Kick-off: stabilised zoom camera for small drones

We make camera equipment for survey and inspection drones and sell through dealers. Their customers look at roofs, masts and power lines from a safe distance, and a fixed camera gives them a shaking picture. We need a three-axis camera gimbal that hangs under the drone. Plan on 800 a year.

What it must do:
- 10x optical zoom, 1080p, and a micro SD card that comes out without tools.
- Pan at least 250° each way, tilt from 40° up to straight down, and stay level through 40° of bank. 300°/s on every axis.
- Hang from the damping plate that dealers stock: four M2.5 screws on a 16 x 20.4 mm rectangle. Leads go up through the middle of the plate.
- In every attitude, stay within a cylinder 150 mm across, centred on the pan axis, and 135 mm deep below the plate.
- Weigh no more than 450 g without plate and control box.
- Run on 12 V from our control box, which is fused at 2 A. Average draw in steady flight is 3.85 W at most.
- Survive a 50 N knock anywhere on the camera housing, and a 2 N m twist by hand against the end of each axis.
- Work from -10 to 45 °C in dry weather. No rain rating is asked for.
- Let a dealer with hand tools change the front window, or any lead between the moving sections, without soldering.

Dealers will sell it at about 1,500 US dollars, so parts and labour should stay under 500.

We have our own lathes, mills, assembly benches and electronics bench. Regular suppliers do casting, moulding, printing, sheet work, springs, rubber, finishing and circuit boards.

# The design

**What the zoom asks of the joints**

The long end of the zoom sets the standard. A 1/3 inch sensor is about 4.8 mm wide, so behind a 49 mm lens one of 1920 pixels covers 0.003°. A geared servo with 0.1° of backlash would let the picture jump by more than 30 pixels. I therefore drive all three axes directly, 1:1, with brushless gimbal motors. They have no self-locking, so the camera goes limp without power. Nothing in the brief forbids that.

Direct drive leaves little torque, so the motors must not hold weight. I estimate the links at 193 g for the ball with the camera, 86 g for the yoke, 74 g for the arm and 32 g for the fixed base. The pitch motor sits on one side and pulls the centre of mass that way. With the roll axis through the ball's centre, the motor would hold 0.279 kg x 9.81 x 4.3 mm = 12 mN m all the time. I move the roll and yaw axes 4.3 mm toward the pitch motor. The yaw axis also goes 15 mm behind the ball's centre. Without that, a 1 g sideways pull would put 0.353 x 9.81 x 15 = 52 mN m on it. Two brass half rings on the light side of the ball do the fine trim, and leave an estimated 0.6 mN m.

**Layout under the plate**

From the drone down, the order is yaw can, arm, roll can behind the ball, yoke, pitch can and ball. The arm slopes at 32° and covers 44 mm along its top. An arm that went straight back and then down would need 61 mm for the same two ends.

I consider holding the ball from one side only. The bearings would stand it: a knock at the far end gives 50 x 73.2 / 9.8 = 373 N, against a static rating of 530. But all the bending would go through one 2 mm plate, and any flex shows at full zoom. A yoke with an idler bearing on the left is stiffer, and its hollow stub gives the leads a way into the ball.

The yoke's farthest corner, on its left side plate, swings 46.3 mm from the roll axis. The underside of the arm's pad is 47 mm above that axis, so roll never meets it.

**One motor, three times**

The cost aim settles this: one frameless 2805 motor, one bell, one nut, one spacer and one driver board serve all three joints. The motor gives 0.07 N m/A at 16 ohm. Rated torque of 25 mN m takes 0.36 A and 2 W. The peak of 35 mN m takes 0.5 A and 8 V, and back-EMF at 300°/s adds only 0.4 V, so 12 V is enough.

- Pitch: the ball as a solid sphere has 0.4 x 0.193 x 0.035² = 9.5e-5 kg m². Rated torque brings it to 300°/s in 0.02 s.
- Roll: it turns 279 g close to its axis, and falls between the other two.
- Yaw: 353 g at a radius of gyration of about 35 mm takes about 0.09 s.

Two 6701 bearings stand 9.8 mm apart inside the stator tube. The shaft is one piece with its 2.5 mm flange, in 7075, so no fit carries the overhung moment. A brass nut clamps both inner rings on a spacer, and a wave washer loads the lower outer ring, which slides. The bell is pressed on the flange, 0.09 mm tight, and carries only the rotor and the stop load. A ring magnet on the nut is read from the side by a chip under the driver board, which keeps the bore open.

The pitch axis has a third bearing, which could bind the first two. Its stub is 0.1 mm clear all round and rides on an O-ring.

**Leads and end stops**

A slip ring would give endless pan. Nobody asks for that, and it would have to pass fourteen micro-coax lines and would eat into the cost. I let two bundles of 1.4 mm twist in the bores instead. A rubber bung grips them on one side of each joint. On the other side foam under a cover holds them at yaw and roll, and the bend into the stub takes the twist at pitch. The tightest bore is 6.2 mm and the plugs are 5.4 x 1.2 mm, so ready-made leads go through with their plugs on.

Twisted leads need firm stops. A plain tooth and pin give less than one turn. At yaw the bell's tooth picks up a loose bronze ring and drags it to one of two pins, which gives 300° each way. At roll the tooth runs in an arc slot, for 70° each way. At pitch a pin in the idler hub runs in a slot in the idler cover, for 105° up and 140° down. With 105° both ways, a camera that is panned sideways and looks straight down would fall 25° short: there pitch also has to take out 40° of bank, and needs 90 + 40 = 130°.

**Making it at 800 a year**

Die casting would need a tool for each housing, and every bearing seat, pilot and thread would still have to be machined. I turn the cans, covers and front shell from 6061 and mill the yoke, plates and rear shell. The arm is 7075, since it is hollowed for the leads where the bending is greatest. Thin covers are cut from 5052 sheet, and one of them is bent. All aluminium that shows is black anodised. The few plastic pieces that we make are turned from PA6, so none of ours needs a mould.

The ball is two shells with a 1.2 mm wall, split across the lens axis and set by two dowels. The zoom block and its main board are bought. The board's 2 W goes through a thermal pad into the rear shell. The window sits in a threaded bezel with a serrated rim, and the card slot is at the top rear.

**Assembly and service**

Each motor is built aside, up to its driver board. The camera and controller go into the open ball, the shells close, and the two side covers follow. From there I work upward: thread the leads through a link, screw the link on, lay the leads in its open channel, then fit cover and bung. The yaw can closes last. Its own two screws stay in when the gimbal is mounted, because the damping plate screws to four posts that end flush with the cap.

**Check against the brief**

- Camera and card: met, with 4.9 to 49 mm, 1080p and a card that stands 1.3 mm proud.
- Travel: met by the stops, on each axis and in combination. Yaw, asked for 250°, is kept within 290°, 10° inside its stops. Pitch stops 50° beyond straight down, and roll at 70°. The hardest case is a camera that is panned sideways and looks straight down in a 40° bank: pitch then stands at 130°, which is as far off its stop as yaw. The leads have yet to be tested at 300° of twist at yaw and 140° at pitch.
- Speed: to be tested. The torque figures above allow it, but leave out friction and the twist of the leads.
- Mounting: met, M2.5 threads 6 mm deep on 16 x 20.4 mm. The leads go up through a 7 mm hole in the middle of the yaw cap.
- Room: met. The roll can's rear edge sweeps a 64 mm radius, and 75 is allowed. The lowest point, near the roll stop, is 74 + 46.3 = 120 mm below the plate, out of 135.
- Mass: met on estimate. Against a limit of 450 g, the links add up to 385 g, and I carry that as the nominal figure until a unit is weighed.
- Power: to be tested. Camera 2 W and four boards at 25 mA take 3.2 W, which leaves about 8 mN m for each motor on average. With all three motors at peak the gimbal draws 1.3 A, within the 2 A fuse.
- Knock: missed at the edge. With the camera level, 50 N at the bottom of the ball gives (66.2 + 35) x 50 / 9.8 = 516 N on a yaw bearing rated at 530. Rolled and tilted up, the housing hangs lower and the load reaches about 560 N, which may mark the races. A wider bearing spacing would lengthen every can. Even so, the bearings must stand 12 mm apart before release, which brings the 560 N down to 50 x 112 / 12 = 467 N. The room figures grow by about 2 mm and still hold, but the fit inside the ball has to be worked out. There the pitch motor would reach 2.2 mm deeper, so the motor cover and the loop of the pitch lead have to be laid out anew, and so do the roll can and the foot of the arm. The model doesn't have this change yet: its bearings still stand 9.8 mm apart. The arm, yoke, shells and their screws also have to be worked out for the 50 N.
- Twist: to be tested. The bell's press fit holds about 5 N m as drawn, and less at the loose end of its tolerance, which I must set so that 2 N m still holds there.
- Temperature: to be tested, at the cold end too. About 3 W from the ball's 0.015 m² at 10 W/m²K warms the skin by some 20 °C. That makes 65 °C in the hottest air, so before release I need the camera maker's temperature limit, and a better path for the heat if the camera gets hotter than that. The gaps are open, which dry weather allows.
- Dealer service: met. Window and bezel unscrew together, and the leads have plugs at both ends, though changing one means opening the links that it passes.
- Cost: not costed. Parts and labour have to be priced against the 500 dollars before release. The shared motor, the lack of moulds and dies, and twisting leads serve it.

One more trade-off: the yaw encoder reads a single turn, so at power-up the gimbal creeps to a stop before it knows where it is.

design.py (build123d, millimetres) builds the pieces and their assembly, and ends with product, the parts list, where each made piece names the folder of its shop programs. Its other words: bodies: what moves as one, the first standing still; joins: how the copies of a body hold; joints: a tree, each at 0 in the pose drawn; stops: copies that meet at the end of a range; followers: pushed along until they touch; cables: drawn only; order: each copy with the way it comes from, and how far; show: about six seconds of the product at work; stands: false if it is held, hung or bolted down; mounted: what a wall, door or bench holds; pushed: stays until it is moved on; part_of: the larger machine; yearly: how many are made in a year; spec: the ratings, loads, sizes and flows of such a product; drives: what moves each axis; tools: tool points with their payload. Part 1 of 3:

FILE: design.py
"""Three-axis zoom camera gimbal for a drone: yaw can, slanted arm, roll can, yoke, pitch can, ball."""

from functools import cache
from math import asin, cos, degrees, hypot, radians, sin, sqrt, tan

from build123d import *


# ---------------------------------------------------------------- axes, measured from the ball's centre
BALL_R = 35
AXES_X = 4.3  # yaw and roll axes lie toward the pitch motor, and pass through the centres of mass of what they carry
YAW_Y, YAW_FACE_Z = 15, 51.5
ROLL_FACE_Y = 48
RIGHT_X, LEFT_X = 46.4, -39.8
LOOK_DOWN = 11
YAW_RANGE, ROLL_RANGE = 300, 70
PITCH_UP, PITCH_DOWN = 105, 140  # down: 90, and 40 of bank when panned sideways, and 10 to spare

# ---------------------------------------------------------------- fits and fasteners
# Screws and nuts take threadlocker, but those in the camera block's brass inserts have a dry nylon patch: the liquid would craze its plastic.
SLIP, GLUE_GAP, FLANGE_PRESS = 0.05, 0.04, 0.09  # on the diameter
EDGE, LEAD_IN = 0.2, 0.3
LINER_WALL, LINER_SQUEEZE = 0.25, 0.1  # sleeves line the bores that cables pass
SHEET, REBATE = 0.91, 0.95
PITCHES = {1.6: 0.35, 2: 0.4, 2.5: 0.45}
FINE_PITCH = 0.5
FLAT_HEADS = {1.6: 3, 2: 3.8, 2.5: 4.7}  # countersunk socket screws of class 10.9 with the small head of DIN 965; 0.15, 0.3 and 0.6 N m
CAP_HEAD_D, CAP_HEAD_H, COUNTERBORE_D = 3.8, 2, 4.2  # ISO 4762 M2
CLEAR_D, SINK_D, SUNK = 2.2, 4, 0.1  # M2
BLIND_TAP, BLIND_DRILL = 3.7, 4.35  # M2 and M1.6
SMALL_CLEAR_D, SMALL_SINK_D, SMALL_MOUTH_D = 1.8, 3, 2.1  # M1.6; the mouth of its tapped hole clears the head's cone
LARGE_CLEAR_D, LARGE_SINK_D = 2.7, 4.9  # M2.5
THICK_PIN_D, THICK_PIN_L = 2, 4  # ISO 8752 spring pins; each stop bears a hand's twist of 2 N m
PIN_PLAY, RING_PLAY, TIP_PLAY = 0.5, 0.3, 0.2

# ---------------------------------------------------------------- the motor of all three joints; z runs from the bell's face to the cap
CAN_R, BELL_L = 17.25, 11
BASE_FACE, BASE_SHOULDER = 11.2, 14.6
YAW_RING_TOP, YAW_TOP = 19.6, 22.5
ROLL_SHOULDER, ROLL_RING_TOP, ROLL_TOP = 18, 22, 28.5
CAN_HOLES = [(sx * 8, sy * 10.2) for sx, sy in ((1, 1), (-1, 1), (-1, -1), (1, -1))]
OUTPUT_R = 8.5
OUTPUT_HOLES = [(OUTPUT_R, 0), (0, OUTPUT_R), (-OUTPUT_R, 0), (0, -OUTPUT_R)]
ROLL_CLOCK = 45  # the roll shaft's holes straddle the yoke's cable channel
STATOR_R, STATOR_BORE_R, STACK_Z, STACK_L, OVERHANG = 14, 10, 4.5, 5, 1  # frameless 2805
ROTOR_R, ROTOR_BORE_R, ROTOR_L = 16, 14.25, 5.5
ROTOR_Z = STACK_Z + (STACK_L - ROTOR_L) / 2
BEARING_BORE_R, BEARING_R, BEARING_W = 6, 9, 4  # 6701
INNER_RING_R, INNER_SHOULDER_R, BEARING_SHOULDER_R = 6.9, 6.6, 8.3
LOWER_BEARING_Z, UPPER_BEARING_Z = 2.9, 12.7
SPACER_Z, NUT_Z = LOWER_BEARING_Z + BEARING_W, UPPER_BEARING_Z + BEARING_W
WAVE_BORE_R, WAVE_R, WAVE_FITTED = 7.7, 8.85, 0.35
NUT_R, NUT_H, NUT_COLLAR, NUT_SLOT_W, NUT_SLOT_DEPTH = 7, 1.5, 0.3, 1.2, 0.5  # M12 x 0.5, 0.4 N m
MAGNET_R = 10  # gives the encoder chip 17 to 60 mT
SHAFT_END, SHAFT_THREAD_Z = NUT_Z + NUT_H, NUT_Z - 0.5
SHAFT_FLANGE_R, SHAFT_FLANGE_T, SHAFT_BORE_R = 16.4, 2.5, 4.9
PILOT_R, PILOT_H, PILOT_DEPTH = 6.4, 0.8, 1
SPIGOT_R, SPIGOT_BORE_R, SPIGOT_H, DECK_Z = 16.2, 15.45, 0.8, 15.8
SOCKET_R = SPIGOT_R + SLIP / 2
MOUNT_R, MOUNT_TAP, MOUNT_DRILL = 2.3, 6, 7  # four posts of the stator base, M2.5
CAP_WALL, INLET_R, INLET_STEP_R, INLET_STEP = 1.1, 3.5, 4.5, 0.6
STOP_R, STOP_ANGLE, STOP_DEPTH = 15.75, 270, 1.1
TOOTH_W, TOOTH_HALF, TOOTH_TOP = 1.1, 5, BASE_FACE + STOP_DEPTH - TIP_PLAY  # the bell's stop tooth; degrees to the centres of its round ends
STOP_SEAT_R, STOP_POCKET_R = 10.5, 16.5
STOP_RING_BORE_R, STOP_RING_R, STOP_LUG_R, STOP_LUG_W = 10.7, 14.8, 16.2, 3
STOP_SWEEP = YAW_RANGE - 180 + TOOTH_HALF + degrees(asin((STOP_LUG_W + TOOTH_W) / 2 / STOP_R))
LEAD_R, LEAD_HOLE_D, LEAD_PITCH, PIN_SPREAD = 12.75, 1.3, 8, 18.5  # the phase leads rise through the stop ring's slot, between its two pins
LEAD_ANGLES, PIN_ANGLES = [STOP_ANGLE + k * LEAD_PITCH for k in (-1, 0, 1)], [STOP_ANGLE + k * PIN_SPREAD for k in (-1, 1)]
WINDING_TOP = STACK_Z + STACK_L + OVERHANG
BOARD_Z, BOARD_R, BOARD_T, BOARD_POST_R = 18.6, 15.2, 0.8, 1.5  # the driver board stands 2.8 clear of the deck, on four posts
BOARD_POSTS = [(sx * 12.1, sy * 5.5) for sx, sy in ((1, 1), (-1, 1), (-1, -1), (1, -1))]
DRIVER_HOLES, CAP_HOLES = BOARD_POSTS[::2], BOARD_POSTS[1::2]
BOARD_TOP = BOARD_Z + BOARD_T
PLUG_W, PLUG_BACK, PLUG_MOUTH, PLUG_H, DRIVER_PLUG_X = 6.6, 2, 2.5, 1.55, 11  # Pico-EZmate, 4 ways
TAIL_W, TAIL_L, TAIL_H = 5.4, 4, 1.2  # the plugs alone, which pass every cable way
GUIDE_R, GUIDE_BORE_R, GUIDE_FLANGE_R, GUIDE_FLANGE_T, GUIDE_END = 4.5, 3.4, 5.4, 0.5, 13.1  # stands still inside the turning shaft
BUNG_Z, BUNG_T, BUNG_SQUEEZE, BUNG_LEDGE, BUNG_SLOT = 13.6, 3, 0.15, 0.3, 1.2  # grips both cables above their twist
GROMMET_T, GROMMET_SLIT_L, GROMMET_SLIT_W = 0.5, 6.4, 0.4

# ---------------------------------------------------------------- arm and roll lug
ARM_W, PAD_R, PAD_W, PAD_T, PAD_CHAMFER, PAD_CORNER = 15, 15, 24, 4.5, 0.4, 3
PAD_Z = YAW_FACE_Z - PAD_T
ARM_TOP_Y, ARM_TOP_SLOPE, ARM_UNDER_Y, ARM_UNDER_SLOPE = 32.3, 32, 30.5, 35.5
ARM_BEND_R, ARM_CHAMFER, ARM_BACK_CHAMFER = 3, 1.2, 0.5
LUG_T, LUG_TOP = 4.5, 23.2
LUG_HOLES = [(-4.5, 20.2), (4.5, 20.2)]
FOOT_Y, ARM_BACK_Y = ROLL_FACE_Y + ROLL_SHOULDER, ROLL_FACE_Y + ROLL_RING_TOP
FOOT_R = CAN_R + 0.1
SLOPE_L = (ARM_BACK_Y - ARM_TOP_Y) / cos(radians(ARM_TOP_SLOPE))
GROOVE_W, GROOVE_DEPTH = 4, 3.3
CHANNEL_W, CHANNEL_DEPTH, CHANNEL_END, CHANNEL_CORNER = 8.4, 2.9, 43.5, 1.5
RIB_W, RIB_FROM, RIB_TO = 3.4, 8, 33
ARM_COVER_W, ARM_COVER_SCREWS = 10.4, (10, 31)
ARM_TAP, ARM_DRILL = 2.65, 3.2
RECESS_W, RECESS_DEPTH, RECESS_FROM, RECESS_TO = 9, 0.7, 0.2, 37.8
PASSAGE_W, PASSAGE_T = 6.6, 2.5  # the plugs pass through the knee, over the lug
DUCT_W, DUCT_DEPTH, DUCT_LINER_L = 3.6, 3.2, 7  # the cables then lie in the foot, behind the lug, in a slit sleeve
NOTCH_W, NOTCH_END = 5.6, 21.2  # the roll ring draws back off the cables
GRIP_L, GRIP_W, GRIP_T, GRIP_AT = 8, 3, 0.8, 4.5  # foam under each cover holds the cables between two joints
INLET_GRIP_T, INLET_GRIP_X = 1.5, -5.6  # and the supply lead under the yaw cap
ARM_TOP = Plane(Location((0, ARM_TOP_Y, YAW_FACE_Z), (-ARM_TOP_SLOPE, 0, 0)))
ARM_UNDER = Plane(Location((0, ARM_UNDER_Y, PAD_Z), (-ARM_UNDER_SLOPE, 0, 0)))

# ---------------------------------------------------------------- yoke, side plates, idler
YOKE_H, YOKE_T, YOKE_CHAMFER, BOSS_R = 16, 4.5, 0.8, 12.2
PLATE_T, PLATE_BEVEL, PLATE_BEVEL_ANGLE, PLATE_CORNER = 2, 1.7, 30, 1.3
TAB_END, YOKE_CORNER_Y = 27, 29.7
TAB_HOLES = [(21.3, -4.9), (21.3, 4.9)]
PITCH_FACE_X, IDLER_FACE_X = RIGHT_X - PLATE_T, LEFT_X + PLATE_T
RIGHT_TIP_Y, RIGHT_INNER_X, LEFT_TIP_Y, LEFT_INNER_X = 17.8, 40.6, 16.8, -34.3
YOKE_RUN = ROLL_FACE_Y - YOKE_CORNER_Y  # the cheeks run at 45 degrees
YOKE_BEND_R = 3.5
WAY_W, WAY_DEPTH, IDLER_WAY_DEPTH, HUB_WAY_DEPTH, WAY_END_R = 3.2, 2.9, 2, 2.6, 6  # cable channel
YOKE_COVER_W, YOKE_COVER_X, YOKE_COVER_BEND = 11.6, AXES_X - CAN_R - 0.25, 1  # ends beside the roll bell, and so goes on after the cables
YOKE_COVER_HOLES = [(0, -3.4), (0, 3.4)]
YOKE_COVER_END_X = LEFT_X + REBATE * sqrt(2) - 0.2
CHEEK = Plane((LEFT_X + YOKE_RUN / 2, YOKE_CORNER_Y + YOKE_RUN / 2, 0), x_dir=(1, 1, 0), z_dir=(-1, 1, 0))
PLATE_CAP_R, PLATE_CAP_SUNK = 10.6, 0.3
HALF_RING_BORE_R, HALF_RING_R, HALF_RING_GAP = 4.2, 6.6, 1.3
HUB_R, HUB_TIP_R, HUB_T = 16.5, 15.1, 3.8
HUB_BORE_R, HUB_PILOT_R, STUB_R, STUB_L = 4, 5.5, 5.9, 4.3  # the idler bearing floats 0.1 each way on an O-ring, and so can't bind the motor's two
O_RING_D, O_GROOVE_R, O_GROOVE_W, O_RING_Z = 1, 5.15, 1.3, HUB_T + STUB_L - BEARING_W / 2
HUB_HOLES = [(sx * 7, sy * 7) for sx, sy in ((1, 1), (-1, 1), (-1, -1), (1, -1))]
IDLER_PIN_R, IDLER_PIN_DEPTH, IDLER_SLOT_DEPTH = 13, 2.8, 1.3
IDLER_GUIDE_R, IDLER_GUIDE_T = 10.5, 1  # behind the idler bearing, the guide of the ball's bung
IDLER_PILOT_R, IDLER_PILOT_W, IDLER_PILOT_H = BEARING_SHOULDER_R - 0.1, 1, 0.5  # its pilot has room to swell
TRIM_BORE_R, TRIM_R, TRIM_T, TRIM_GAP, TRIM_SCREW_R = 12.8, 18, 1.21, 1, 15.8  # half rings that are stacked or left off until roll and pitch balance
TRIM_ANGLES, TRIM_TAP, TRIM_DRILL = (45, 135, 225, 315), 3.4, 4.05

# ---------------------------------------------------------------- ball
BALL_WALL, SHELL_X, FLANGE_T = 1.2, 19.6, 2.8
WINDOW_R, ROOM_FILLET, FLOOR_FILLET = 22.2, 3.2, 5
ROOM_X, ROOM_R, ROOM_CORNER = SHELL_X - FLANGE_T, BALL_R - BALL_WALL, 4
FRONT_FLOOR, REAR_FLOOR = 24.5, 30  # seats of the camera frame and the thermal pad
SHELL_SCREW_X, SHELL_SCREW_Z, SHELL_BOSS_R, SHELL_SEAT_Y = 15, 27.5, 3, 4.5
SHELL_HOLES = [(sx * SHELL_SCREW_X, sz * SHELL_SCREW_Z) for sx in (-1, 1) for sz in (-1, 1)]
SHELL_TAP, SHELL_DRILL, SHELL_NOTCH_Y = 4.2, 5, 8.5
DOWEL_D, DOWEL_L, DOWEL_DEPTH, DOWEL_FIT = 2, 6, 4, 0.02  # m6, pressed into the front shell and sliding in the rear one
DOWEL_HOLES = [(s * 17.3, s * 24.7) for s in (-1, 1)]
WINDOW_DEPTH = FLANGE_T + 0.5
EAR_Z, EAR_Y, EAR_R, EAR_EDGE, EAR_UNDER, EAR_BLEND = 22.6, 32, 6, 1.5, 35, 4.8  # the two lobes that house the camera's main board
CARD_W, CARD_T, CARD_Y = 11.4, 1.2, 27  # micro SD, 15 x 11 x 1; the slot guides it to a push-push socket, where it stands 1.3 proud of the shell
LENS_Y, BEZEL_R, BEZEL_SEAT_Y, BEZEL_FACE_Y, LENS_HOLE_R = 31.4, 13.5, 26, 30.5, 10.5  # ahead of the centre; M27 x 0.5
BEZEL_RELIEF, LENS_DISH = 1.5, 0.7
SERRATIONS, SERRATION_R, SERRATION_DEPTH = 36, 0.8, 0.25
GLASS_R, GLASS_T, GASKET_T, GASKET_FITTED = 12, 1, 1, 0.7
COVER_END, COVER_SPIGOT, COVER_BORE_R, COVER_OPENING_R, COVER_WALL = 33.7, 1.5, 21, 9, 1.9
SCALLOP_R, SCALLOP_W, FRONT_SCALLOPS, REAR_SCALLOPS = 23.5, 7, [(136, 224)], [(16, 47), (-47, -16)]  # lightening between the screws
IDLER_SCALLOP, MOTOR_SCALLOP, COVER_SCALLOP_MARGIN = (22.5, 7), (24.2, 3.6), 17  # radius and width
UNDERCUTS = [(21.3, 25.6), (19.2, 28.2)]  # room in the motor cover: radius, and the x where it ends
ACCESS_R, ACCESS_W, ACCESS_HALF = 14.5, 9, 12  # two openings in its wall, for a finger to the driver's plugs
COVER_SCREW_R, COVER_SCREW_ANGLES, COVER_SEAT = 24.4, (0, 120, 240), 21.8  # from the rear
COVER_HOLES = [(COVER_SCREW_R * cos(radians(a)), COVER_SCREW_R * sin(radians(a))) for a in COVER_SCREW_ANGLES]

# ---------------------------------------------------------------- camera
BLOCK_W, BLOCK_H, BLOCK_BACK, NOSE_R, NOSE_Y, ELEMENT_R = 23, 28, 20, 10.3, 25.6, 9
FRAME_T, FRAME_H, FRAME_SIDE_H, FRAME_RIGHT, FRAME_BACK = 2, 37, 24, 12.5, 10.5
FRAME_X = -BLOCK_W / 2 - FRAME_T
FRAME_HOLES = [(sx * 6, sz * 15.5) for sx in (-1, 1) for sz in (-1, 1)]
BLOCK_HOLES, BLOCK_TAP = [(y, z) for y in (-17, 3) for z in (-4, 4)], 4
POST_R, POST_H, CONTROLLER_Y = 2, 2.5, -2
CONTROLLER_W, CONTROLLER_H, CONTROLLER_CORNER = 26, 26, 3
CONTROLLER_HOLES = [(sx * 9.8, sy * 9.8) for sx in (-1, 1) for sy in (-1, 1)]
CONTROLLER_PLUGS = {"J1": (0, -9.6, 180), "J2": (0, 9.6, 180), "J3": (-9.6, 0, 270)}
MAIN_W, MAIN_H, MAIN_T, MAIN_Y, CHIP_W, CHIP_TOP = 25, 38, 1.2, 24.8, 13, 28
MAIN_HOLES = [(sx * 9, sz * 10) for sx in (-1, 1) for sz in (-1, 1)]
MAIN_POST_R, INSERT_R = 2.5, 1.5
MAIN_PLUG_X, MAIN_PLUG_Z, THERMAL_PAD_T = -11.7, 4.2, 2.5
SOCKET_TOP, SOCKET_FLOOR, SOCKET_FLARE = 20.6, 8.8, 0.3
STACKER_L, STACKER_W, STACKER_Y = 12, 3, (BLOCK_BACK + MAIN_Y) / 2  # board-to-board connector of the image sensor
LENS_MOTOR_X, LENS_MOTOR_END, LENS_FLEX_Z = -5, 6, 14.6
CABLE_D, RIBBON_T, FLEX_T, LEAD_D, CABLE_BEND, RIBBON_BEND = 1.4, 0.6, 0.2, 0.5, 4.3, 1.9
LANE, RIBBON_X = CABLE_D / 2 + 0.05, -2.3  # each of the two cables runs this far from the middle of its way; the supply ribbon leaves beside them
DUCT_Z = ROLL_SHOULDER + DUCT_DEPTH - LINER_WALL - LANE
BOW, BOW_Z, TAIL_AT = 3, 6.8, 12  # the cables' slack in a shaft; where their two plugs lie on the yaw cap

LOW = (Align.CENTER, Align.CENTER, Align.MIN)
HIGH = (Align.CENTER, Align.CENTER, Align.MAX)


def polar(r, angle):
    return r * cos(radians(angle)), r * sin(radians(angle))


def ring_radius(z, r=BALL_R):
    return sqrt(r * r - z * z)


# ---------------------------------------------------------------- turned profiles: (r, z), (r, z, chamfer) or (r, z, 0, radius of the arc that ends here)
ROTOR_SEAT_R = ROTOR_R + GLUE_GAP / 2
BELL = [(SHAFT_FLANGE_R, 0, LEAD_IN), (CAN_R, 0, LEAD_IN), (CAN_R, BELL_L, EDGE), (ROTOR_BORE_R, BELL_L, EDGE), (ROTOR_BORE_R, ROTOR_Z + ROTOR_L),
        (ROTOR_SEAT_R, ROTOR_Z + ROTOR_L), (ROTOR_SEAT_R, SHAFT_FLANGE_T), (SHAFT_FLANGE_R, SHAFT_FLANGE_T)]
JOURNAL_R, PRESSED_R = BEARING_BORE_R - 0.005, SHAFT_FLANGE_R + FLANGE_PRESS / 2
SHAFT = [(SHAFT_BORE_R, -PILOT_H, LEAD_IN), (PILOT_R - SLIP / 2, -PILOT_H, LEAD_IN), (PILOT_R - SLIP / 2, 0), (PRESSED_R, 0), (PRESSED_R, SHAFT_FLANGE_T, EDGE),
         (INNER_SHOULDER_R, SHAFT_FLANGE_T), (INNER_SHOULDER_R, LOWER_BEARING_Z), (JOURNAL_R, LOWER_BEARING_Z), (JOURNAL_R, SHAFT_END, LEAD_IN), (SHAFT_BORE_R, SHAFT_END, LEAD_IN)]
SPACER_BORE_R = BEARING_BORE_R + SLIP
SPACER = [(SPACER_BORE_R, SPACER_Z), (INNER_SHOULDER_R, SPACER_Z), (INNER_SHOULDER_R, UPPER_BEARING_Z), (SPACER_BORE_R, UPPER_BEARING_Z)]
NUT = [(BEARING_BORE_R, 0), (INNER_SHOULDER_R, 0), (INNER_SHOULDER_R, NUT_COLLAR), (NUT_R - GLUE_GAP / 2, NUT_COLLAR), (NUT_R - GLUE_GAP / 2, NUT_H), (BEARING_BORE_R, NUT_H)]
STATOR_SEAT_R = STATOR_BORE_R - GLUE_GAP / 2
BEARING_SEAT_R = BEARING_R + 0.01  # the upper outer ring takes retaining compound; the lower one slides, under the wave washer
TUBE_BORE = [(BEARING_SEAT_R, DECK_Z, LEAD_IN), (BEARING_SEAT_R, UPPER_BEARING_Z), (BEARING_SHOULDER_R, UPPER_BEARING_Z),
             (BEARING_SHOULDER_R, SPACER_Z + WAVE_FITTED), (BEARING_SEAT_R, SPACER_Z + WAVE_FITTED), (BEARING_SEAT_R, LOWER_BEARING_Z, LEAD_IN)]
TUBE = [(STATOR_SEAT_R, LOWER_BEARING_Z, LEAD_IN), (STATOR_SEAT_R, STACK_Z + STACK_L), (STOP_SEAT_R, STACK_Z + STACK_L), (STOP_SEAT_R, BASE_FACE), (CAN_R, BASE_FACE, EDGE)]
STATOR_BASE = TUBE + [(CAN_R, BASE_SHOULDER, EDGE), (SPIGOT_R, BASE_SHOULDER), (SPIGOT_R, DECK_Z, LEAD_IN)] + TUBE_BORE
ROLL_HOUSING = TUBE + [(CAN_R, ROLL_SHOULDER), (SOCKET_R, ROLL_SHOULDER, LEAD_IN), (SOCKET_R, DECK_Z)] + TUBE_BORE
YAW_RING = [(SOCKET_R, BASE_SHOULDER, LEAD_IN), (CAN_R, BASE_SHOULDER, EDGE), (CAN_R, YAW_RING_TOP, EDGE), (SOCKET_R, YAW_RING_TOP, LEAD_IN)]
YAW_CAP = [(INLET_R, YAW_TOP - CAP_WALL), (SPIGOT_BORE_R, YAW_TOP - CAP_WALL), (SPIGOT_BORE_R, YAW_RING_TOP - SPIGOT_H),
           (SPIGOT_R, YAW_RING_TOP - SPIGOT_H, LEAD_IN), (SPIGOT_R, YAW_RING_TOP), (CAN_R, YAW_RING_TOP, 0.4), (CAN_R, YAW_TOP, 0.6),
           (INLET_STEP_R, YAW_TOP, EDGE), (INLET_STEP_R, YAW_TOP - INLET_STEP), (INLET_R, YAW_TOP - INLET_STEP)]
ROLL_RING = [(SPIGOT_BORE_R, ROLL_SHOULDER - SPIGOT_H), (SPIGOT_R, ROLL_SHOULDER - SPIGOT_H, LEAD_IN), (SPIGOT_R, ROLL_SHOULDER),
             (CAN_R, ROLL_SHOULDER, EDGE), (CAN_R, ROLL_RING_TOP, EDGE), (SPIGOT_R, ROLL_RING_TOP),
             (SPIGOT_R, ROLL_RING_TOP + SPIGOT_H, LEAD_IN), (SPIGOT_BORE_R, ROLL_RING_TOP + SPIGOT_H)]
ROLL_CAP = [(0, ROLL_TOP - CAP_WALL), (SOCKET_R, ROLL_TOP - CAP_WALL), (SOCKET_R, ROLL_RING_TOP, LEAD_IN), (CAN_R, ROLL_RING_TOP, EDGE),
            (CAN_R, ROLL_TOP, 0.6), (0, ROLL_TOP)]
GUIDE_TOP = BOARD_TOP + GUIDE_FLANGE_T
GUIDE = [(GUIDE_BORE_R - BUNG_LEDGE, GUIDE_END), (GUIDE_R, GUIDE_END, LEAD_IN), (GUIDE_R, BOARD_TOP), (GUIDE_FLANGE_R, BOARD_TOP), (GUIDE_FLANGE_R, GUIDE_TOP),
         (GUIDE_BORE_R, GUIDE_TOP, 0.8), (GUIDE_BORE_R, BUNG_Z), (GUIDE_BORE_R - BUNG_LEDGE, BUNG_Z)]
O_GROOVE = [(STUB_R, O_RING_Z - O_GROOVE_W / 2), (O_GROOVE_R, O_RING_Z - O_GROOVE_W / 2), (O_GROOVE_R, O_RING_Z + O_GROOVE_W / 2), (STUB_R, O_RING_Z + O_GROOVE_W / 2)]
IDLER_HUB = [(HUB_BORE_R, -PILOT_H, LEAD_IN), (HUB_PILOT_R - SLIP / 2, -PILOT_H, LEAD_IN), (HUB_PILOT_R - SLIP / 2, 0), (HUB_TIP_R, 0), (HUB_R, HUB_T), (STUB_R, HUB_T),
             *O_GROOVE, (STUB_R, HUB_T + STUB_L, LEAD_IN), (HUB_BORE_R, HUB_T + STUB_L, LEAD_IN)]
COVER_SKIN = [(COVER_BORE_R, SHELL_X - COVER_SPIGOT), (WINDOW_R - SLIP / 2, SHELL_X - COVER_SPIGOT, LEAD_IN), (WINDOW_R - SLIP / 2, SHELL_X), (28.6, SHELL_X),
              (28.6, 20), (25.7, 23.5, 0, BALL_R), (24.3, 23.5), (23, 25), (22.7, 26.3), (20.2, 28), (18.2, COVER_END)]
COVER_WALL_X = PITCH_FACE_X - YAW_TOP  # the stator base's posts stand on the cover's wall, and its shoulder stays 0.1 clear
COVER_STEP_X = PITCH_FACE_X - BASE_SHOULDER - 0.1
MOTOR_COVER = COVER_SKIN + [(CAN_R + 0.3, COVER_END), (CAN_R + 0.3, COVER_STEP_X), (SOCKET_R, COVER_STEP_X, LEAD_IN), (SOCKET_R, UNDERCUTS[1][1]),
                            UNDERCUTS[1], (UNDERCUTS[1][0], UNDERCUTS[0][1]), UNDERCUTS[0], (UNDERCUTS[0][0], COVER_WALL_X), (COVER_OPENING_R, COVER_WALL_X),
                            (COVER_OPENING_R, COVER_WALL_X - COVER_WALL, LEAD_IN), (COVER_BORE_R, COVER_WALL_X - COVER_WALL)]
IDLER_WALL_X = COVER_END - BEARING_W - 0.7
IDLER_COVER = COVER_SKIN + [(BEARING_SEAT_R, COVER_END, LEAD_IN), (BEARING_SEAT_R, COVER_END - BEARING_W), (BEARING_SHOULDER_R, COVER_END - BEARING_W),
                            (BEARING_SHOULDER_R, IDLER_WALL_X), (18.2, IDLER_WALL_X), (19.2, 27.2), (COVER_BORE_R, 25.9)]
IDLER_BUNG_X, IDLER_PILOT_X = IDLER_WALL_X - LEAD_IN - BUNG_T, IDLER_WALL_X + IDLER_PILOT_H
IDLER_GUIDE_END = IDLER_BUNG_X - (BUNG_Z - GUIDE_END)
IDLER_GUIDE = [(GUIDE_BORE_R - BUNG_LEDGE, IDLER_GUIDE_END), (GUIDE_R, IDLER_GUIDE_END, LEAD_IN), (GUIDE_R, IDLER_WALL_X - IDLER_GUIDE_T),
               (IDLER_GUIDE_R, IDLER_WALL_X - IDLER_GUIDE_T), (IDLER_GUIDE_R, IDLER_WALL_X), (IDLER_PILOT_R, IDLER_WALL_X), (IDLER_PILOT_R, IDLER_PILOT_X, LEAD_IN),
               (IDLER_PILOT_R - IDLER_PILOT_W, IDLER_PILOT_X), (IDLER_PILOT_R - IDLER_PILOT_W, IDLER_WALL_X),
               (GUIDE_BORE_R, IDLER_WALL_X, LEAD_IN), (GUIDE_BORE_R, IDLER_BUNG_X), (GUIDE_BORE_R - BUNG_LEDGE, IDLER_BUNG_X)]
GLASS_Y = BEZEL_SEAT_Y + GASKET_FITTED
BEZEL = [(GLASS_R + 0.1, BEZEL_SEAT_Y, EDGE), (BEZEL_R, BEZEL_SEAT_Y, LEAD_IN), (BEZEL_R, BEZEL_FACE_Y, LEAD_IN), (12.5, BEZEL_FACE_Y, EDGE), (12.3, 29.5), (11.5, 29.5, EDGE),
         (11.3, 28.5), (LENS_HOLE_R, 28.5, EDGE), (LENS_HOLE_R, GLASS_Y + GLASS_T), (GLASS_R + 0.1, GLASS_Y + GLASS_T)]
FRONT_SHELL = [(LENS_HOLE_R, 0), (BALL_R, 0), (ring_radius(LENS_Y), LENS_Y, 0, BALL_R), (BEZEL_R, LENS_Y - LENS_DISH, LEAD_IN), (BEZEL_R, BEZEL_SEAT_Y + BEZEL_RELIEF),
               (BEZEL_R + 0.2, BEZEL_SEAT_Y + BEZEL_RELIEF), (BEZEL_R + 0.2, BEZEL_SEAT_Y), (LENS_HOLE_R, BEZEL_SEAT_Y)]


def corners(profile):
    """The profile with its chamfers cut: (r, z, radius of the arc that ends here, or 0)."""
    out = []
    for k, (r, z, *more) in enumerate(profile):
        cut, arc = (*more, 0, 0)[:2]
        for other in (profile[k - 1], profile[(k + 1) % len(profile)]) if cut else ():
            run = hypot(other[0] - r, other[1] - z)
            out.append((r + (other[0] - r) * cut / run, z + (other[1] - z) * cut / run, 0))
        if not cut:
            out.append((r, z, arc))
    return out


def half_section(profile, plane=Plane.XZ):
    points = corners(profile)
    with BuildSketch(plane) as section:
        with BuildLine():
            for a, b in zip(points, points[1:] + points[:1]):
                RadiusArc(a[:2], b[:2], -b[2]) if b[2] else Line(a[:2], b[:2])
        make_face()
    return section.sketch


def arc_slot(radius, width, start, end):
    with BuildSketch() as slot:
        SlotArc(Edge.make_three_point_arc(*[polar(radius, a) for a in (start, (start + end) / 2, end)]), width)
    return slot.sketch


def stop_slot(radius, pin, play, middle, sweep):
    """A slot that stops a spring pin at sweep degrees to each side of middle."""
    half = sweep - degrees(play / 2 / radius)
    return arc_slot(radius, pin + play, middle - half, middle + half)


def tapped(d, tap, drill):
    """Blind hole with a flat floor, at each of the current locations."""
    Cylinder(d / 2, tap, align=HIGH, mode=Mode.SUBTRACT)
    Cylinder((d - PITCHES[d]) / 2, drill, align=HIGH, mode=Mode.SUBTRACT)


def sunk(depth, d=CLEAR_D, sink=SINK_D):
    """Clearance hole with a 90 degree countersink, at each of the current locations."""
    Cylinder(d / 2, depth, align=HIGH, mode=Mode.SUBTRACT)
    Cone(d / 2, sink / 2, (sink - d) / 2, align=HIGH, mode=Mode.SUBTRACT)


def on(plane, points):
    return Locations(*[plane.location * Pos(*p) for p in points])


def facing_down(z):
    return Plane((0, 0, z), x_dir=(1, 0, 0), z_dir=(0, 0, -1))


def side(x):
    """The plane at x that faces outward; its first axis points to the rear."""
    return Plane((x, 0, 0), x_dir=(0, 1, 0), z_dir=(1 if x > 0 else -1, 0, 0))


def rearward(y, x=0):
    return Plane((x, y, 0), x_dir=(-1, 0, 0), z_dir=(0, 1, 0))


def forward(y, x=0):
    return Plane((x, y, 0), x_dir=(1, 0, 0), z_dir=(0, -1, 0))


# ================================================================ motors
def make_rotor_bell():
    """Pressed onto the shaft's flange in a fixture that clocks its tooth to the holes. It carries only the rotor and the stop's load."""
    with BuildPart() as bell:
        revolve(half_section(BELL), Axis.Z)
        with BuildSketch(Plane.XY.offset(BELL_L)):
            add(arc_slot(STOP_R, TOOTH_W, STOP_ANGLE - TOOTH_HALF, STOP_ANGLE + TOOTH_HALF))
        extrude(amount=TOOTH_TOP - BELL_L)
    return bell.part


def flanged_shaft(holes):
    """In one piece with the flange that the next link is screwed to, so that no fit carries the overhung moment."""
    with BuildPart() as shaft:
        revolve(half_section(SHAFT), Axis.Z)
        with Locations(*holes):
            Hole(1)
    return shaft.part


def make_motor_shaft():
    return flanged_shaft(OUTPUT_HOLES)


def make_pitch_shaft():
    return flanged_shaft(CAN_HOLES)


def make_shaft_spacer():
    with BuildPart() as spacer:  # the nut clamps both inner rings solid on it
        revolve(half_section(SPACER), Axis.Z)
    return spacer.part


def make_shaft_nut():
    with BuildPart() as nut:  # turned by a peg spanner, with the magnet bonded on
        revolve(half_section(NUT), Axis.Z)
        with Locations((0, 0, NUT_H)):
            Box(3 * NUT_R, NUT_SLOT_W, NUT_SLOT_DEPTH, align=HIGH, mode=Mode.SUBTRACT)
    return nut.part


def board_posts_and_lead_holes():
    with on(Plane.XY.offset(DECK_Z), BOARD_POSTS):
        Cylinder(BOARD_POST_R, BOARD_Z - DECK_Z, align=LOW)
    with on(Plane.XY.offset(BOARD_Z), BOARD_POSTS):
        tapped(1.6, BLIND_TAP, BLIND_DRILL)
    with on(Plane.XY.offset(DECK_Z), [polar(LEAD_R, a) for a in LEAD_ANGLES]):
        Cylinder(LEAD_HOLE_D / 2, DECK_Z - BASE_FACE, align=HIGH, mode=Mode.SUBTRACT)


def make_stator_base():
    """At yaw its four tall posts end flush with the cap, and the drone's damping plate is screwed to them; at pitch they take the motor cover."""
    with BuildPart() as base:
        revolve(half_section(STATOR_BASE), Axis.Z)
        with BuildSketch(Plane.XY.offset(BASE_FACE)):  # track of the stop ring
            Circle(STOP_POCKET_R)
            Circle(STOP_SEAT_R, mode=Mode.SUBTRACT)
        extrude(amount=STOP_DEPTH, mode=Mode.SUBTRACT)
        with on(Plane.XY.offset(DECK_Z), CAN_HOLES):
            Cylinder(MOUNT_R, YAW_TOP - DECK_Z, align=LOW)
        with on(Plane.XY.offset(YAW_TOP), CAN_HOLES):
            tapped(2.5, MOUNT_TAP, MOUNT_DRILL)
        board_posts_and_lead_holes()
        with Locations(*[polar(LEAD_R, a) for a in PIN_ANGLES]):
            Hole(THICK_PIN_D / 2)
    return base.part


def make_stop_ring():
    """The bell's tooth picks up the lug after half a turn, and drags the ring until its slot ends on a fixed pin."""
    with BuildPart() as ring:
        with BuildSketch():
            Circle(STOP_LUG_R)
            Rectangle(STOP_LUG_W, STOP_LUG_R, align=(Align.CENTER, Align.MIN), mode=Mode.INTERSECT)
            Circle(STOP_RING_R)
            Circle(STOP_RING_BORE_R, mode=Mode.SUBTRACT)
            add(stop_slot(LEAD_R, THICK_PIN_D, RING_PLAY, STOP_ANGLE, STOP_SWEEP + PIN_SPREAD), mode=Mode.SUBTRACT)
        extrude(amount=SHEET)
    return ring.part


def make_yaw_ring():
    with BuildPart() as ring:
        revolve(half_section(YAW_RING), Axis.Z)
    return ring.part


def make_yaw_cap():
    """A lid, located by the four mounting posts. Its own two screws stay in when the gimbal is mounted."""
    with BuildPart() as cap:
        revolve(half_section(YAW_CAP), Axis.Z)
        with Locations(*CAN_HOLES):
            Hole(MOUNT_R + SLIP)
        with on(Plane.XY.offset(YAW_TOP), CAP_HOLES):
            sunk(CAP_WALL, SMALL_CLEAR_D, SMALL_SINK_D)
    return cap.part


def make_cap_grommet():
    with BuildPart() as grommet:  # the plugs are pushed through its slit
        with BuildSketch():
            Circle(INLET_STEP_R - SLIP)
            SlotOverall(GROMMET_SLIT_L, GROMMET_SLIT_W, mode=Mode.SUBTRACT)
            with Locations((-LANE, 0)):
                Circle(CABLE_D / 2, mode=Mode.SUBTRACT)
            with Locations((RIBBON_X, 0)):
                SlotOverall(4 * RIBBON_T + GROMMET_SLIT_W, RIBBON_T, rotation=90, mode=Mode.SUBTRACT)
        extrude(amount=GROMMET_T)
    return grommet.part


def make_cable_guide():
    with BuildPart() as guide:
        revolve(half_section(GUIDE), Axis.Z)
    return guide.part


def make_cable_bung():
    with BuildPart() as bung:  # slipped over both cables, and pushed into the guide
        with BuildSketch():
            Circle(GUIDE_BORE_R + BUNG_SQUEEZE)
            SlotCenterPoint((GUIDE_BORE_R / 2, 0), (-LANE, 0), BUNG_SLOT, mode=Mode.SUBTRACT)
        extrude(amount=BUNG_T)
    return bung.part


def make_roll_housing():
    with BuildPart() as housing:
        with BuildSketch(Plane.XY.offset(ROLL_SHOULDER)):
            Rectangle(ARM_W, LUG_TOP, align=(Align.CENTER, Align.MIN))
        extrude(amount=-LUG_T)
        chamfer(housing.edges().filter_by(Axis.Y).group_by(Axis.Z)[0], ARM_CHAMFER)
        Cylinder(CAN_R - 0.5, 2 * ROLL_TOP, mode=Mode.SUBTRACT)
        revolve(half_section(ROLL_HOUSING), Axis.Z)
        with Locations(*LUG_HOLES):
            Hole(1.25)
        with BuildSketch(Plane.XY.offset(BASE_FACE)):  # roll stop
            add(stop_slot(STOP_R, TOOTH_W, PIN_PLAY, STOP_ANGLE + ROLL_CLOCK, ROLL_RANGE + TOOTH_HALF))
        extrude(amount=STOP_DEPTH, mode=Mode.SUBTRACT)
        board_posts_and_lead_holes()
    return housing.part


def make_roll_ring():
    with BuildPart() as ring:
        revolve(half_section(ROLL_RING), Axis.Z)
        with Locations((0, CAN_R, NOTCH_END)):
            Box(NOTCH_W, CAN_R / 2, NOTCH_END, align=HIGH, mode=Mode.SUBTRACT)
    return ring.part


def make_roll_cap():
    with BuildPart() as cap:
        revolve(half_section(ROLL_CAP), Axis.Z)
        with on(Plane.XY.offset(ROLL_TOP), CAP_HOLES):
            sunk(CAP_WALL, SMALL_CLEAR_D, SMALL_SINK_D)
    return cap.part


def make_driver_board():
    with BuildPart() as board:
        with BuildSketch():
            Circle(BOARD_R)
            Circle(GUIDE_R + SLIP, mode=Mode.SUBTRACT)
            for x, y in CAN_HOLES:  # notches round the tall posts
                SlotCenterPoint((1.2 * x, 1.2 * y), (x, y), 2 * (MOUNT_R + EDGE), mode=Mode.SUBTRACT)
            with Locations(*BOARD_POSTS):
                Circle(SMALL_CLEAR_D / 2, mode=Mode.SUBTRACT)
        extrude(amount=BOARD_T)
    return board.part


# ================================================================ arm
def make_arm():
    lug_y = FOOT_Y - LUG_T
    top = [(YAW_Y, YAW_FACE_Z), (ARM_TOP_Y, YAW_FACE_Z), (ARM_BACK_Y, YAW_FACE_Z - SLOPE_L * sin(radians(ARM_TOP_SLOPE))), (ARM_BACK_Y, CAN_R - 4)]
    under = [(lug_y, LUG_TOP), (lug_y, PAD_Z - (lug_y - ARM_UNDER_Y) * tan(radians(ARM_UNDER_SLOPE))), (ARM_UNDER_Y, PAD_Z), (YAW_Y, PAD_Z)]
    with BuildPart() as pad:
        with BuildSketch(Plane.XY.offset(PAD_Z)) as plan:
            with Locations((0, YAW_Y)):
                Circle(PAD_R)
                Rectangle(PAD_W, 2 * PAD_R, mode=Mode.INTERSECT)
            fillet(plan.vertices().filter_by(lambda v: abs(v.X) > PAD_W / 2 - 0.01), PAD_CORNER)
        extrude(amount=PAD_T)
        chamfer(pad.edges().group_by(Axis.Z)[0], PAD_CHAMFER)
    with BuildPart() as arm:
        with BuildSketch(Plane.YZ) as outline:
            Polygon(*top, (FOOT_Y, CAN_R - 4), (FOOT_Y, LUG_TOP), *under, align=None)
            fillet([outline.vertices().sort_by_distance((*p, 0))[0] for p in under[1:3]], ARM_BEND_R)
        extrude(amount=ARM_W / 2, both=True)
        long_edges = lambda: arm.edges().filter_by(lambda e: abs(e.center().X) > ARM_W / 2 - 0.01)
        chamfer(long_edges().filter_by(lambda e: YAW_Y + 1 < e.center().Y < lug_y + 0.01 and e.center().Z < PAD_Z + 1 and ARM_UNDER.to_local_coords(e.center()).Z < 0.01), ARM_CHAMFER)
        chamfer(long_edges().filter_by(lambda e: e.center().Y > ARM_BACK_Y - 0.01 or abs(ARM_TOP.to_local_coords(e.center()).Z) < 0.01), ARM_BACK_CHAMFER)
        add(pad.part)
        with Locations(rearward(FOOT_Y)):
            Cylinder(FOOT_R, ARM_BACK_Y - FOOT_Y, align=LOW, mode=Mode.SUBTRACT)
        with BuildSketch(ARM_UNDER):
            with Locations((0, (RECESS_FROM + RECESS_TO) / 2)):
                RectangleRounded(RECESS_W, RECESS_TO - RECESS_FROM, CHANNEL_CORNER)
        extrude(amount=RECESS_DEPTH, both=True, mode=Mode.SUBTRACT)
        with BuildSketch(ARM_TOP):  # rebate of the cover
            with Locations((0, SLOPE_L / 2)):
                Rectangle(ARM_COVER_W + 0.2, SLOPE_L + 6)
        extrude(amount=-REBATE, mode=Mode.SUBTRACT)
        with BuildSketch(ARM_TOP):  # two lanes, one for each cable
            with Locations((0, CHANNEL_END)):
                RectangleRounded(CHANNEL_W, CHANNEL_END + 7, CHANNEL_CORNER, align=(Align.CENTER, Align.MAX))
            with Locations((0, (RIB_FROM + RIB_TO) / 2)):
                SlotOverall(RIB_TO - RIB_FROM, RIB_W, rotation=90, mode=Mode.SUBTRACT)
        extrude(amount=-CHANNEL_DEPTH, mode=Mode.SUBTRACT)
        with on(ARM_TOP.offset(-REBATE), [(0, s) for s in ARM_COVER_SCREWS]):
            tapped(1.6, ARM_TAP, ARM_DRILL)
            sunk(ARM_TAP, 1.6, SMALL_MOUTH_D)
        with Locations((0, YAW_Y, YAW_FACE_Z)):
            Cylinder(PILOT_R, PILOT_DEPTH, align=HIGH, mode=Mode.SUBTRACT)
        with BuildSketch(Plane.XY.offset(YAW_FACE_Z)):  # well under the yaw shaft, and groove to the lanes
            with Locations((0, YAW_Y)):
                Circle(SHAFT_BORE_R)
            SlotCenterPoint((0, (YAW_Y + ARM_TOP_Y) / 2), (0, ARM_TOP_Y), GROOVE_W)
        extrude(amount=-GROOVE_DEPTH, mode=Mode.SUBTRACT)
        with BuildSketch():
            with Locations((0, FOOT_Y - PASSAGE_T / 2)):
                SlotOverall(PASSAGE_W, PASSAGE_T)
                RectangleRounded(DUCT_W, PASSAGE_T + 2 * DUCT_DEPTH, PASSAGE_T / 2)
            with Locations((0, FOOT_Y - PASSAGE_T)):
                Rectangle(ARM_W, ARM_W, align=(Align.CENTER, Align.MAX), mode=Mode.SUBTRACT)
        extrude(amount=YAW_FACE_Z, mode=Mode.SUBTRACT)
        with on(facing_down(PAD_Z), [(x, -YAW_Y) for x in (-OUTPUT_R, OUTPUT_R)]):
            CounterBoreHole(CLEAR_D / 2, COUNTERBORE_D / 2, CAP_HEAD_H, PAD_T)
        with on(rearward(ARM_BACK_Y), LUG_HOLES):
            sunk(ARM_BACK_Y - FOOT_Y, LARGE_CLEAR_D, LARGE_SINK_D)
    return arm.part


def make_arm_cover():
    with BuildPart() as cover:
        with BuildSketch():
            with Locations((0, SLOPE_L / 2)):
                RectangleRounded(ARM_COVER_W, SLOPE_L - 0.4, 0.5)
        extrude(amount=SHEET)
        with on(Plane.XY.offset(SHEET), [(0, s) for s in ARM_COVER_SCREWS]):
            sunk(SHEET, SMALL_CLEAR_D, SMALL_SINK_D)
    return cover.part


# ================================================================ yoke
def left_cheek(depth, x):
    """The two corners of the line that lies depth under the yoke's left cheek and back; the first is where it reaches x."""
    shift = depth * sqrt(2)
    return [(x, YOKE_CORNER_Y - shift + x - LEFT_X), (LEFT_X + YOKE_RUN + shift - depth, ROLL_FACE_Y - depth)]


def yoke_channel(depth, floor_x, end_x, bend):
    """What a disc cutter takes from the yoke's left side, from the tip to end_x."""
    floor = left_cheek(depth, floor_x)
    with BuildSketch() as way:
        Polygon((floor_x, LEFT_TIP_Y - 1), *floor, (end_x, ROLL_FACE_Y - depth), (end_x, ROLL_FACE_Y + 1), (LEFT_X - 5, ROLL_FACE_Y + 1), (LEFT_X - 5, LEFT_TIP_Y - 1), align=None)
        fillet([way.vertices().sort_by_distance((*p, 0))[0] for p in floor], bend)
        with Locations((end_x, ROLL_FACE_Y - depth + WAY_END_R)):
            Circle(WAY_END_R)
    return way.sketch

def make_yoke():
    front_y = ROLL_FACE_Y - YOKE_T
    shift = YOKE_T * sqrt(2)
    outer = [(RIGHT_X, RIGHT_TIP_Y), (RIGHT_X, YOKE_CORNER_Y), (RIGHT_X - YOKE_RUN, ROLL_FACE_Y), (LEFT_X + YOKE_RUN, ROLL_FACE_Y), (LEFT_X, YOKE_CORNER_Y), (LEFT_X, LEFT_TIP_Y)]
    inner = left_cheek(YOKE_T, LEFT_INNER_X) + [(RIGHT_X - YOKE_RUN - shift + YOKE_T, front_y), (RIGHT_INNER_X, YOKE_CORNER_Y - shift + RIGHT_X - RIGHT_INNER_X)]
    with BuildPart() as yoke:
        with BuildSketch() as plan:
            Polygon(*outer, (LEFT_INNER_X, LEFT_TIP_Y), *inner, (RIGHT_INNER_X, RIGHT_TIP_Y), align=None)
            fillet([plan.vertices().sort_by_distance((*p, 0))[0] for p in inner], YOKE_BEND_R)
        extrude(amount=YOKE_H / 2, both=True)
        back = Wire.make_polygon(outer, close=False)
        chamfer(yoke.edges().filter_by(lambda e: abs(e.center().Z) > 1 and back.distance_to((e.center().X, e.center().Y)) < 0.01), YOKE_CHAMFER)
        for seat in (PITCH_FACE_X, IDLER_FACE_X):  # seats of the side plates
            with on(side(seat), [(TAB_END, 0)]):
                Box(TAB_END, YOKE_H, PLATE_T, align=(Align.MAX, Align.CENTER, Align.MIN), mode=Mode.SUBTRACT)
            with on(side(seat), TAB_HOLES):
                Hole(1, YOKE_T)
        with Locations(rearward(ROLL_FACE_Y, AXES_X)):
            Cylinder(BOSS_R, YOKE_T, align=HIGH)
            Cylinder(PILOT_R, PILOT_DEPTH, align=HIGH, mode=Mode.SUBTRACT)
            Cylinder(SHAFT_BORE_R, WAY_DEPTH, align=HIGH, mode=Mode.SUBTRACT)
        extrude(yoke_channel(WAY_DEPTH, IDLER_FACE_X + IDLER_WAY_DEPTH, AXES_X - 2, YOKE_BEND_R), WAY_W / 2, both=True, mode=Mode.SUBTRACT)
        extrude(yoke_channel(REBATE, LEFT_X - 2, YOKE_COVER_X, YOKE_COVER_BEND), YOKE_COVER_W / 2 + 0.1, both=True, mode=Mode.SUBTRACT)
        with on(CHEEK.offset(-REBATE), YOKE_COVER_HOLES):
            sunk(YOKE_T, 1.6, SMALL_MOUTH_D)
        with on(forward(front_y, AXES_X), [polar(OUTPUT_R, ROLL_CLOCK + 90 * k) for k in range(4)]):
            CounterBoreHole(CLEAR_D / 2, COUNTERBORE_D / 2, CAP_HEAD_H, YOKE_T)
    return yoke.part


def make_yoke_cover():
    start, knee = left_cheek(REBATE, YOKE_COVER_END_X)
    out = SHEET / sqrt(2)
    outer_knee = left_cheek(REBATE - SHEET, YOKE_COVER_END_X)[1]
    with BuildPart() as cover:
        with BuildSketch() as strip:
            Polygon(start, knee, (YOKE_COVER_X, knee[1]), (YOKE_COVER_X, outer_knee[1]), outer_knee, (start[0] - out, start[1] + out), align=None)
            fillet(strip.vertices().sort_by_distance((*knee, 0))[0], YOKE_COVER_BEND)
            fillet(strip.vertices().sort_by_distance((*outer_knee, 0))[0], YOKE_COVER_BEND + SHEET)
        extrude(amount=YOKE_COVER_W / 2, both=True)
        with on(CHEEK.offset(SHEET - REBATE), YOKE_COVER_HOLES):
            sunk(SHEET, SMALL_CLEAR_D, SMALL_SINK_D)
    return cover.part


def plate_outline(radius):
    with BuildSketch() as outline:
        Circle(radius)
        Rectangle(TAB_END + 2, YOKE_H, align=(Align.MIN, Align.CENTER))
        fillet(outline.vertices().filter_by(lambda v: abs(abs(v.Y) - YOKE_H / 2) < 0.01 and v.X < TAB_END), PLATE_CORNER)
    return outline.sketch


def plate_features(plate, holes):
    outside = plate.faces().sort_by(Axis.Z)[-1]
    chamfer(outside.edges().filter_by(lambda e: e.center().X < TAB_END), PLATE_BEVEL * tan(radians(PLATE_BEVEL_ANGLE)), PLATE_BEVEL, reference=outside)
    split(bisect_by=Plane.YZ.offset(TAB_END - SLIP), keep=Keep.BOTTOM)
    with on(Plane.XY.offset(PLATE_T), holes + TAB_HOLES):
        sunk(PLATE_T)


def make_motor_plate():
    with BuildPart() as plate:
        extrude(plate_outline(CAN_R), PLATE_T)
        plate_features(plate, CAN_HOLES)
        with Locations((0, 0, PLATE_T)):
            CounterBoreHole(PILOT_R, PLATE_CAP_R + 0.1, SHEET)
    return plate.part


def make_plate_cap():
    with BuildPart() as cap:
        Cylinder(PLATE_CAP_R, SHEET - PLATE_CAP_SUNK, align=LOW)
        with BuildSketch():  # two half rings stand in the sunken face
            Circle(HALF_RING_R)
            Circle(HALF_RING_BORE_R, mode=Mode.SUBTRACT)
            Rectangle(2 * PLATE_CAP_R, HALF_RING_GAP, mode=Mode.SUBTRACT)
        extrude(amount=SHEET)
    return cap.part


def make_idler_plate():
    with BuildPart() as plate:
        extrude(plate_outline(HUB_TIP_R), PLATE_T)
        plate_features(plate, HUB_HOLES)
        Cylinder(HUB_PILOT_R, PILOT_DEPTH, align=LOW, mode=Mode.SUBTRACT)
    return plate.part


def make_idler_hub():
    with BuildPart() as hub:
        revolve(half_section(IDLER_HUB), Axis.Z)
        with BuildSketch():  # cable groove to the yoke
            SlotCenterPoint((HUB_R / 2, 0), (HUB_R, 0), WAY_W)
        extrude(amount=HUB_WAY_DEPTH, both=True, mode=Mode.SUBTRACT)
        with Locations(*HUB_HOLES):
            Hole(1)
        with Locations((-IDLER_PIN_R, 0)):
            Hole(THICK_PIN_D / 2)
    return hub.part


# ================================================================ ball
def room_plan():
    """The shells' inside as seen along the lens: between the flanges, and round the four screw bosses."""
    x = ROOM_X - ROOM_CORNER
    reach = ROOM_CORNER + SHELL_BOSS_R
    z = SHELL_SCREW_Z - sqrt(reach**2 - (SHELL_SCREW_X - x) ** 2)
    touch = (x + (SHELL_SCREW_X - x) * ROOM_CORNER / reach, z + (SHELL_SCREW_Z - z) * ROOM_CORNER / reach)
    neck = SHELL_SCREW_X - SHELL_BOSS_R
    with BuildSketch(Plane.XZ) as plan:
        with BuildLine():
            Polyline((0, BALL_R), (0, 0), (ROOM_X, 0), (ROOM_X, z))
            RadiusArc((ROOM_X, z), touch, -ROOM_CORNER)
            RadiusArc(touch, (neck, SHELL_SCREW_Z), SHELL_BOSS_R)
            Polyline((neck, SHELL_SCREW_Z), (neck, BALL_R), (0, BALL_R))
        make_face()
        mirror(about=Plane.YZ)
        mirror(about=Plane.XZ)
    return plan.sketch


@cache
def shell_room():
    """The room inside both shells."""
    plan = room_plan()
    with BuildPart() as room:
        with BuildSketch(Plane.YZ) as section:
            Circle(ROOM_R)
            with Locations((-FRONT_FLOOR, 0)):
                Rectangle(FRONT_FLOOR + REAR_FLOOR, BALL_R, align=Align.MIN, mode=Mode.INTERSECT)
            fillet(section.vertices().filter_by(lambda v: v.Y > 1), FLOOR_FILLET)
        revolve(axis=Axis.Y)
        extrude(plan, BALL_R, both=True, mode=Mode.INTERSECT)
        rim = plan.face().outer_wire()
        fillet(room.edges().filter_by(lambda e: abs((e @ 0.3 - e @ 0.7).normalized().Y) < 0.999 and all(rim.distance_to((p.X, 0, p.Z)) < 0.001 for p in (e @ 0.3, e @ 0.7))), ROOM_FILLET)
    return room.part


def ears(wall, half_width, edge):
    """The two lobes on the rear shell, or with wall the room inside them."""
    radius, middle = EAR_R - wall, Vector(EAR_Y - EAR_R, EAR_Z - EAR_R)
    leave = middle + Vector(polar(radius, -EAR_UNDER))
    down = Vector(polar(1, -90 - EAR_UNDER))
    with BuildPart() as lobe:
        with BuildSketch(Plane.YZ):
            with BuildLine():
                Polyline(leave, leave + down * (leave.Y / -down.Y - 1), (0, 1), (0, EAR_Z - wall), (middle.X, EAR_Z - wall))
                RadiusArc((middle.X, EAR_Z - wall), leave, radius)
            make_face()
        extrude(amount=half_width, both=True)
        fillet(lobe.edges().filter_by(lambda e: abs(e.center().X) > 1 and e.center().Y > 1 and e.center().Z > 2), edge)
        mirror(about=Plane.XY)
    return lobe.part


def side_openings(holes, scallops):
    for x in (-SHELL_X, SHELL_X):
        with Locations(side(x)):
            Cylinder(WINDOW_R, WINDOW_DEPTH, align=HIGH, mode=Mode.SUBTRACT)
        for ends in scallops:
            extrude(side(x) * arc_slot(SCALLOP_R, SCALLOP_W, *ends), WINDOW_DEPTH, dir=-side(x).z_dir, mode=Mode.SUBTRACT)
        with on(side(x), holes):
            Hole(1, FLANGE_T + 1)


def make_front_shell():
    with BuildPart() as shell:
        revolve(half_section(FRONT_SHELL, Plane((0, 0, 0), x_dir=(1, 0, 0), z_dir=(0, 0, -1))), Axis.Y)
        Box(2 * SHELL_X, 2 * BALL_R + 2, 2 * BALL_R + 2, mode=Mode.INTERSECT)
        add(shell_room(), mode=Mode.SUBTRACT)
        side_openings(COVER_HOLES[1:], FRONT_SCALLOPS)
        with on(rearward(0), SHELL_HOLES):
            tapped(2, SHELL_TAP, SHELL_DRILL)
        with on(rearward(-FRONT_FLOOR), FRAME_HOLES):
            tapped(2, BLIND_TAP, BLIND_DRILL)
        with on(rearward(0), DOWEL_HOLES):
            Cylinder(DOWEL_D / 2, DOWEL_DEPTH, align=HIGH, mode=Mode.SUBTRACT)
    return shell.part


def make_rear_shell():
    with BuildPart() as shell:
        Sphere(BALL_R, rotation=(0, 90, 0))
        add(ears(0, SHELL_X, EAR_EDGE))
        fillet(shell.edges().filter_by(lambda e: e.center().Y > EAR_R and all(abs((e @ t).length - BALL_R) < 0.01 for t in (0.2, 0.5, 0.8))), EAR_BLEND)
        Box(2 * SHELL_X, 2 * BALL_R, 2 * BALL_R + 2, align=(Align.CENTER, Align.MIN, Align.CENTER), mode=Mode.INTERSECT)
        add(shell_room(), mode=Mode.SUBTRACT)
        add(ears(BALL_WALL, ROOM_X, ROOM_FILLET), mode=Mode.SUBTRACT)
        side_openings(COVER_HOLES[:1], REAR_SCALLOPS)
        with on(rearward(SHELL_SEAT_Y), SHELL_HOLES):
            Cylinder(COUNTERBORE_D / 2, BALL_R, align=LOW, mode=Mode.SUBTRACT)
            Hole(CLEAR_D / 2, SHELL_SEAT_Y)
        with on(rearward(0), DOWEL_HOLES):
            Cylinder((DOWEL_D + DOWEL_FIT) / 2, DOWEL_DEPTH, align=LOW, mode=Mode.SUBTRACT)
        with BuildSketch(rearward(SHELL_NOTCH_Y)):  # opens the counterbores where their wall would run out to an edge
            for x, z in SHELL_HOLES:
                SlotCenterPoint((1.05 * x, 1.05 * z), (x, z), COUNTERBORE_D)
        extrude(amount=BALL_R, mode=Mode.SUBTRACT)
        with BuildSketch(Plane.XY.offset(MAIN_H / 2 - 1)):
            with Locations((0, CARD_Y)):
                SlotOverall(CARD_W + CARD_T / 2, CARD_T)
        extrude(amount=BALL_R, mode=Mode.SUBTRACT)
    return shell.part


def cover_flange(scallop):
    for a in COVER_SCREW_ANGLES:
        pocket = arc_slot(*scallop, a + COVER_SCALLOP_MARGIN, a + 120 - COVER_SCALLOP_MARGIN)
        extrude(pocket, COVER_WALL_X, dir=(0, 0, 1), mode=Mode.SUBTRACT)
    with on(Plane.XY.offset(COVER_SEAT), COVER_HOLES):
        Cylinder(COUNTERBORE_D / 2, COVER_END, align=LOW, mode=Mode.SUBTRACT)
        Hole(CLEAR_D / 2, COVER_SEAT - SHELL_X)


def make_motor_cover():
    with BuildPart() as cover:
        revolve(half_section(MOTOR_COVER), Axis.Z)
        cover_flange(MOTOR_SCALLOP)
        for middle in (0, 180):
            extrude(arc_slot(ACCESS_R, ACCESS_W, middle - ACCESS_HALF, middle + ACCESS_HALF), COVER_WALL_X, dir=(0, 0, 1), mode=Mode.SUBTRACT)
        with on(facing_down(COVER_WALL_X - COVER_WALL), CAN_HOLES):
            sunk(COVER_WALL, LARGE_CLEAR_D, LARGE_SINK_D)
    return cover.part


def make_idler_cover():
    with BuildPart() as cover:
        revolve(half_section(IDLER_COVER), Axis.Z)
        cover_flange(IDLER_SCALLOP)
        with on(facing_down(IDLER_WALL_X), [polar(TRIM_SCREW_R, a) for a in TRIM_ANGLES]):
            tapped(2, TRIM_TAP, TRIM_DRILL)
        with BuildSketch(Plane.XY.offset(COVER_END)):  # pitch stop
            add(stop_slot(IDLER_PIN_R, THICK_PIN_D, PIN_PLAY, 180 + (PITCH_DOWN - PITCH_UP) / 2, (PITCH_DOWN + PITCH_UP) / 2))
        extrude(amount=-IDLER_SLOT_DEPTH, mode=Mode.SUBTRACT)
    return cover.part
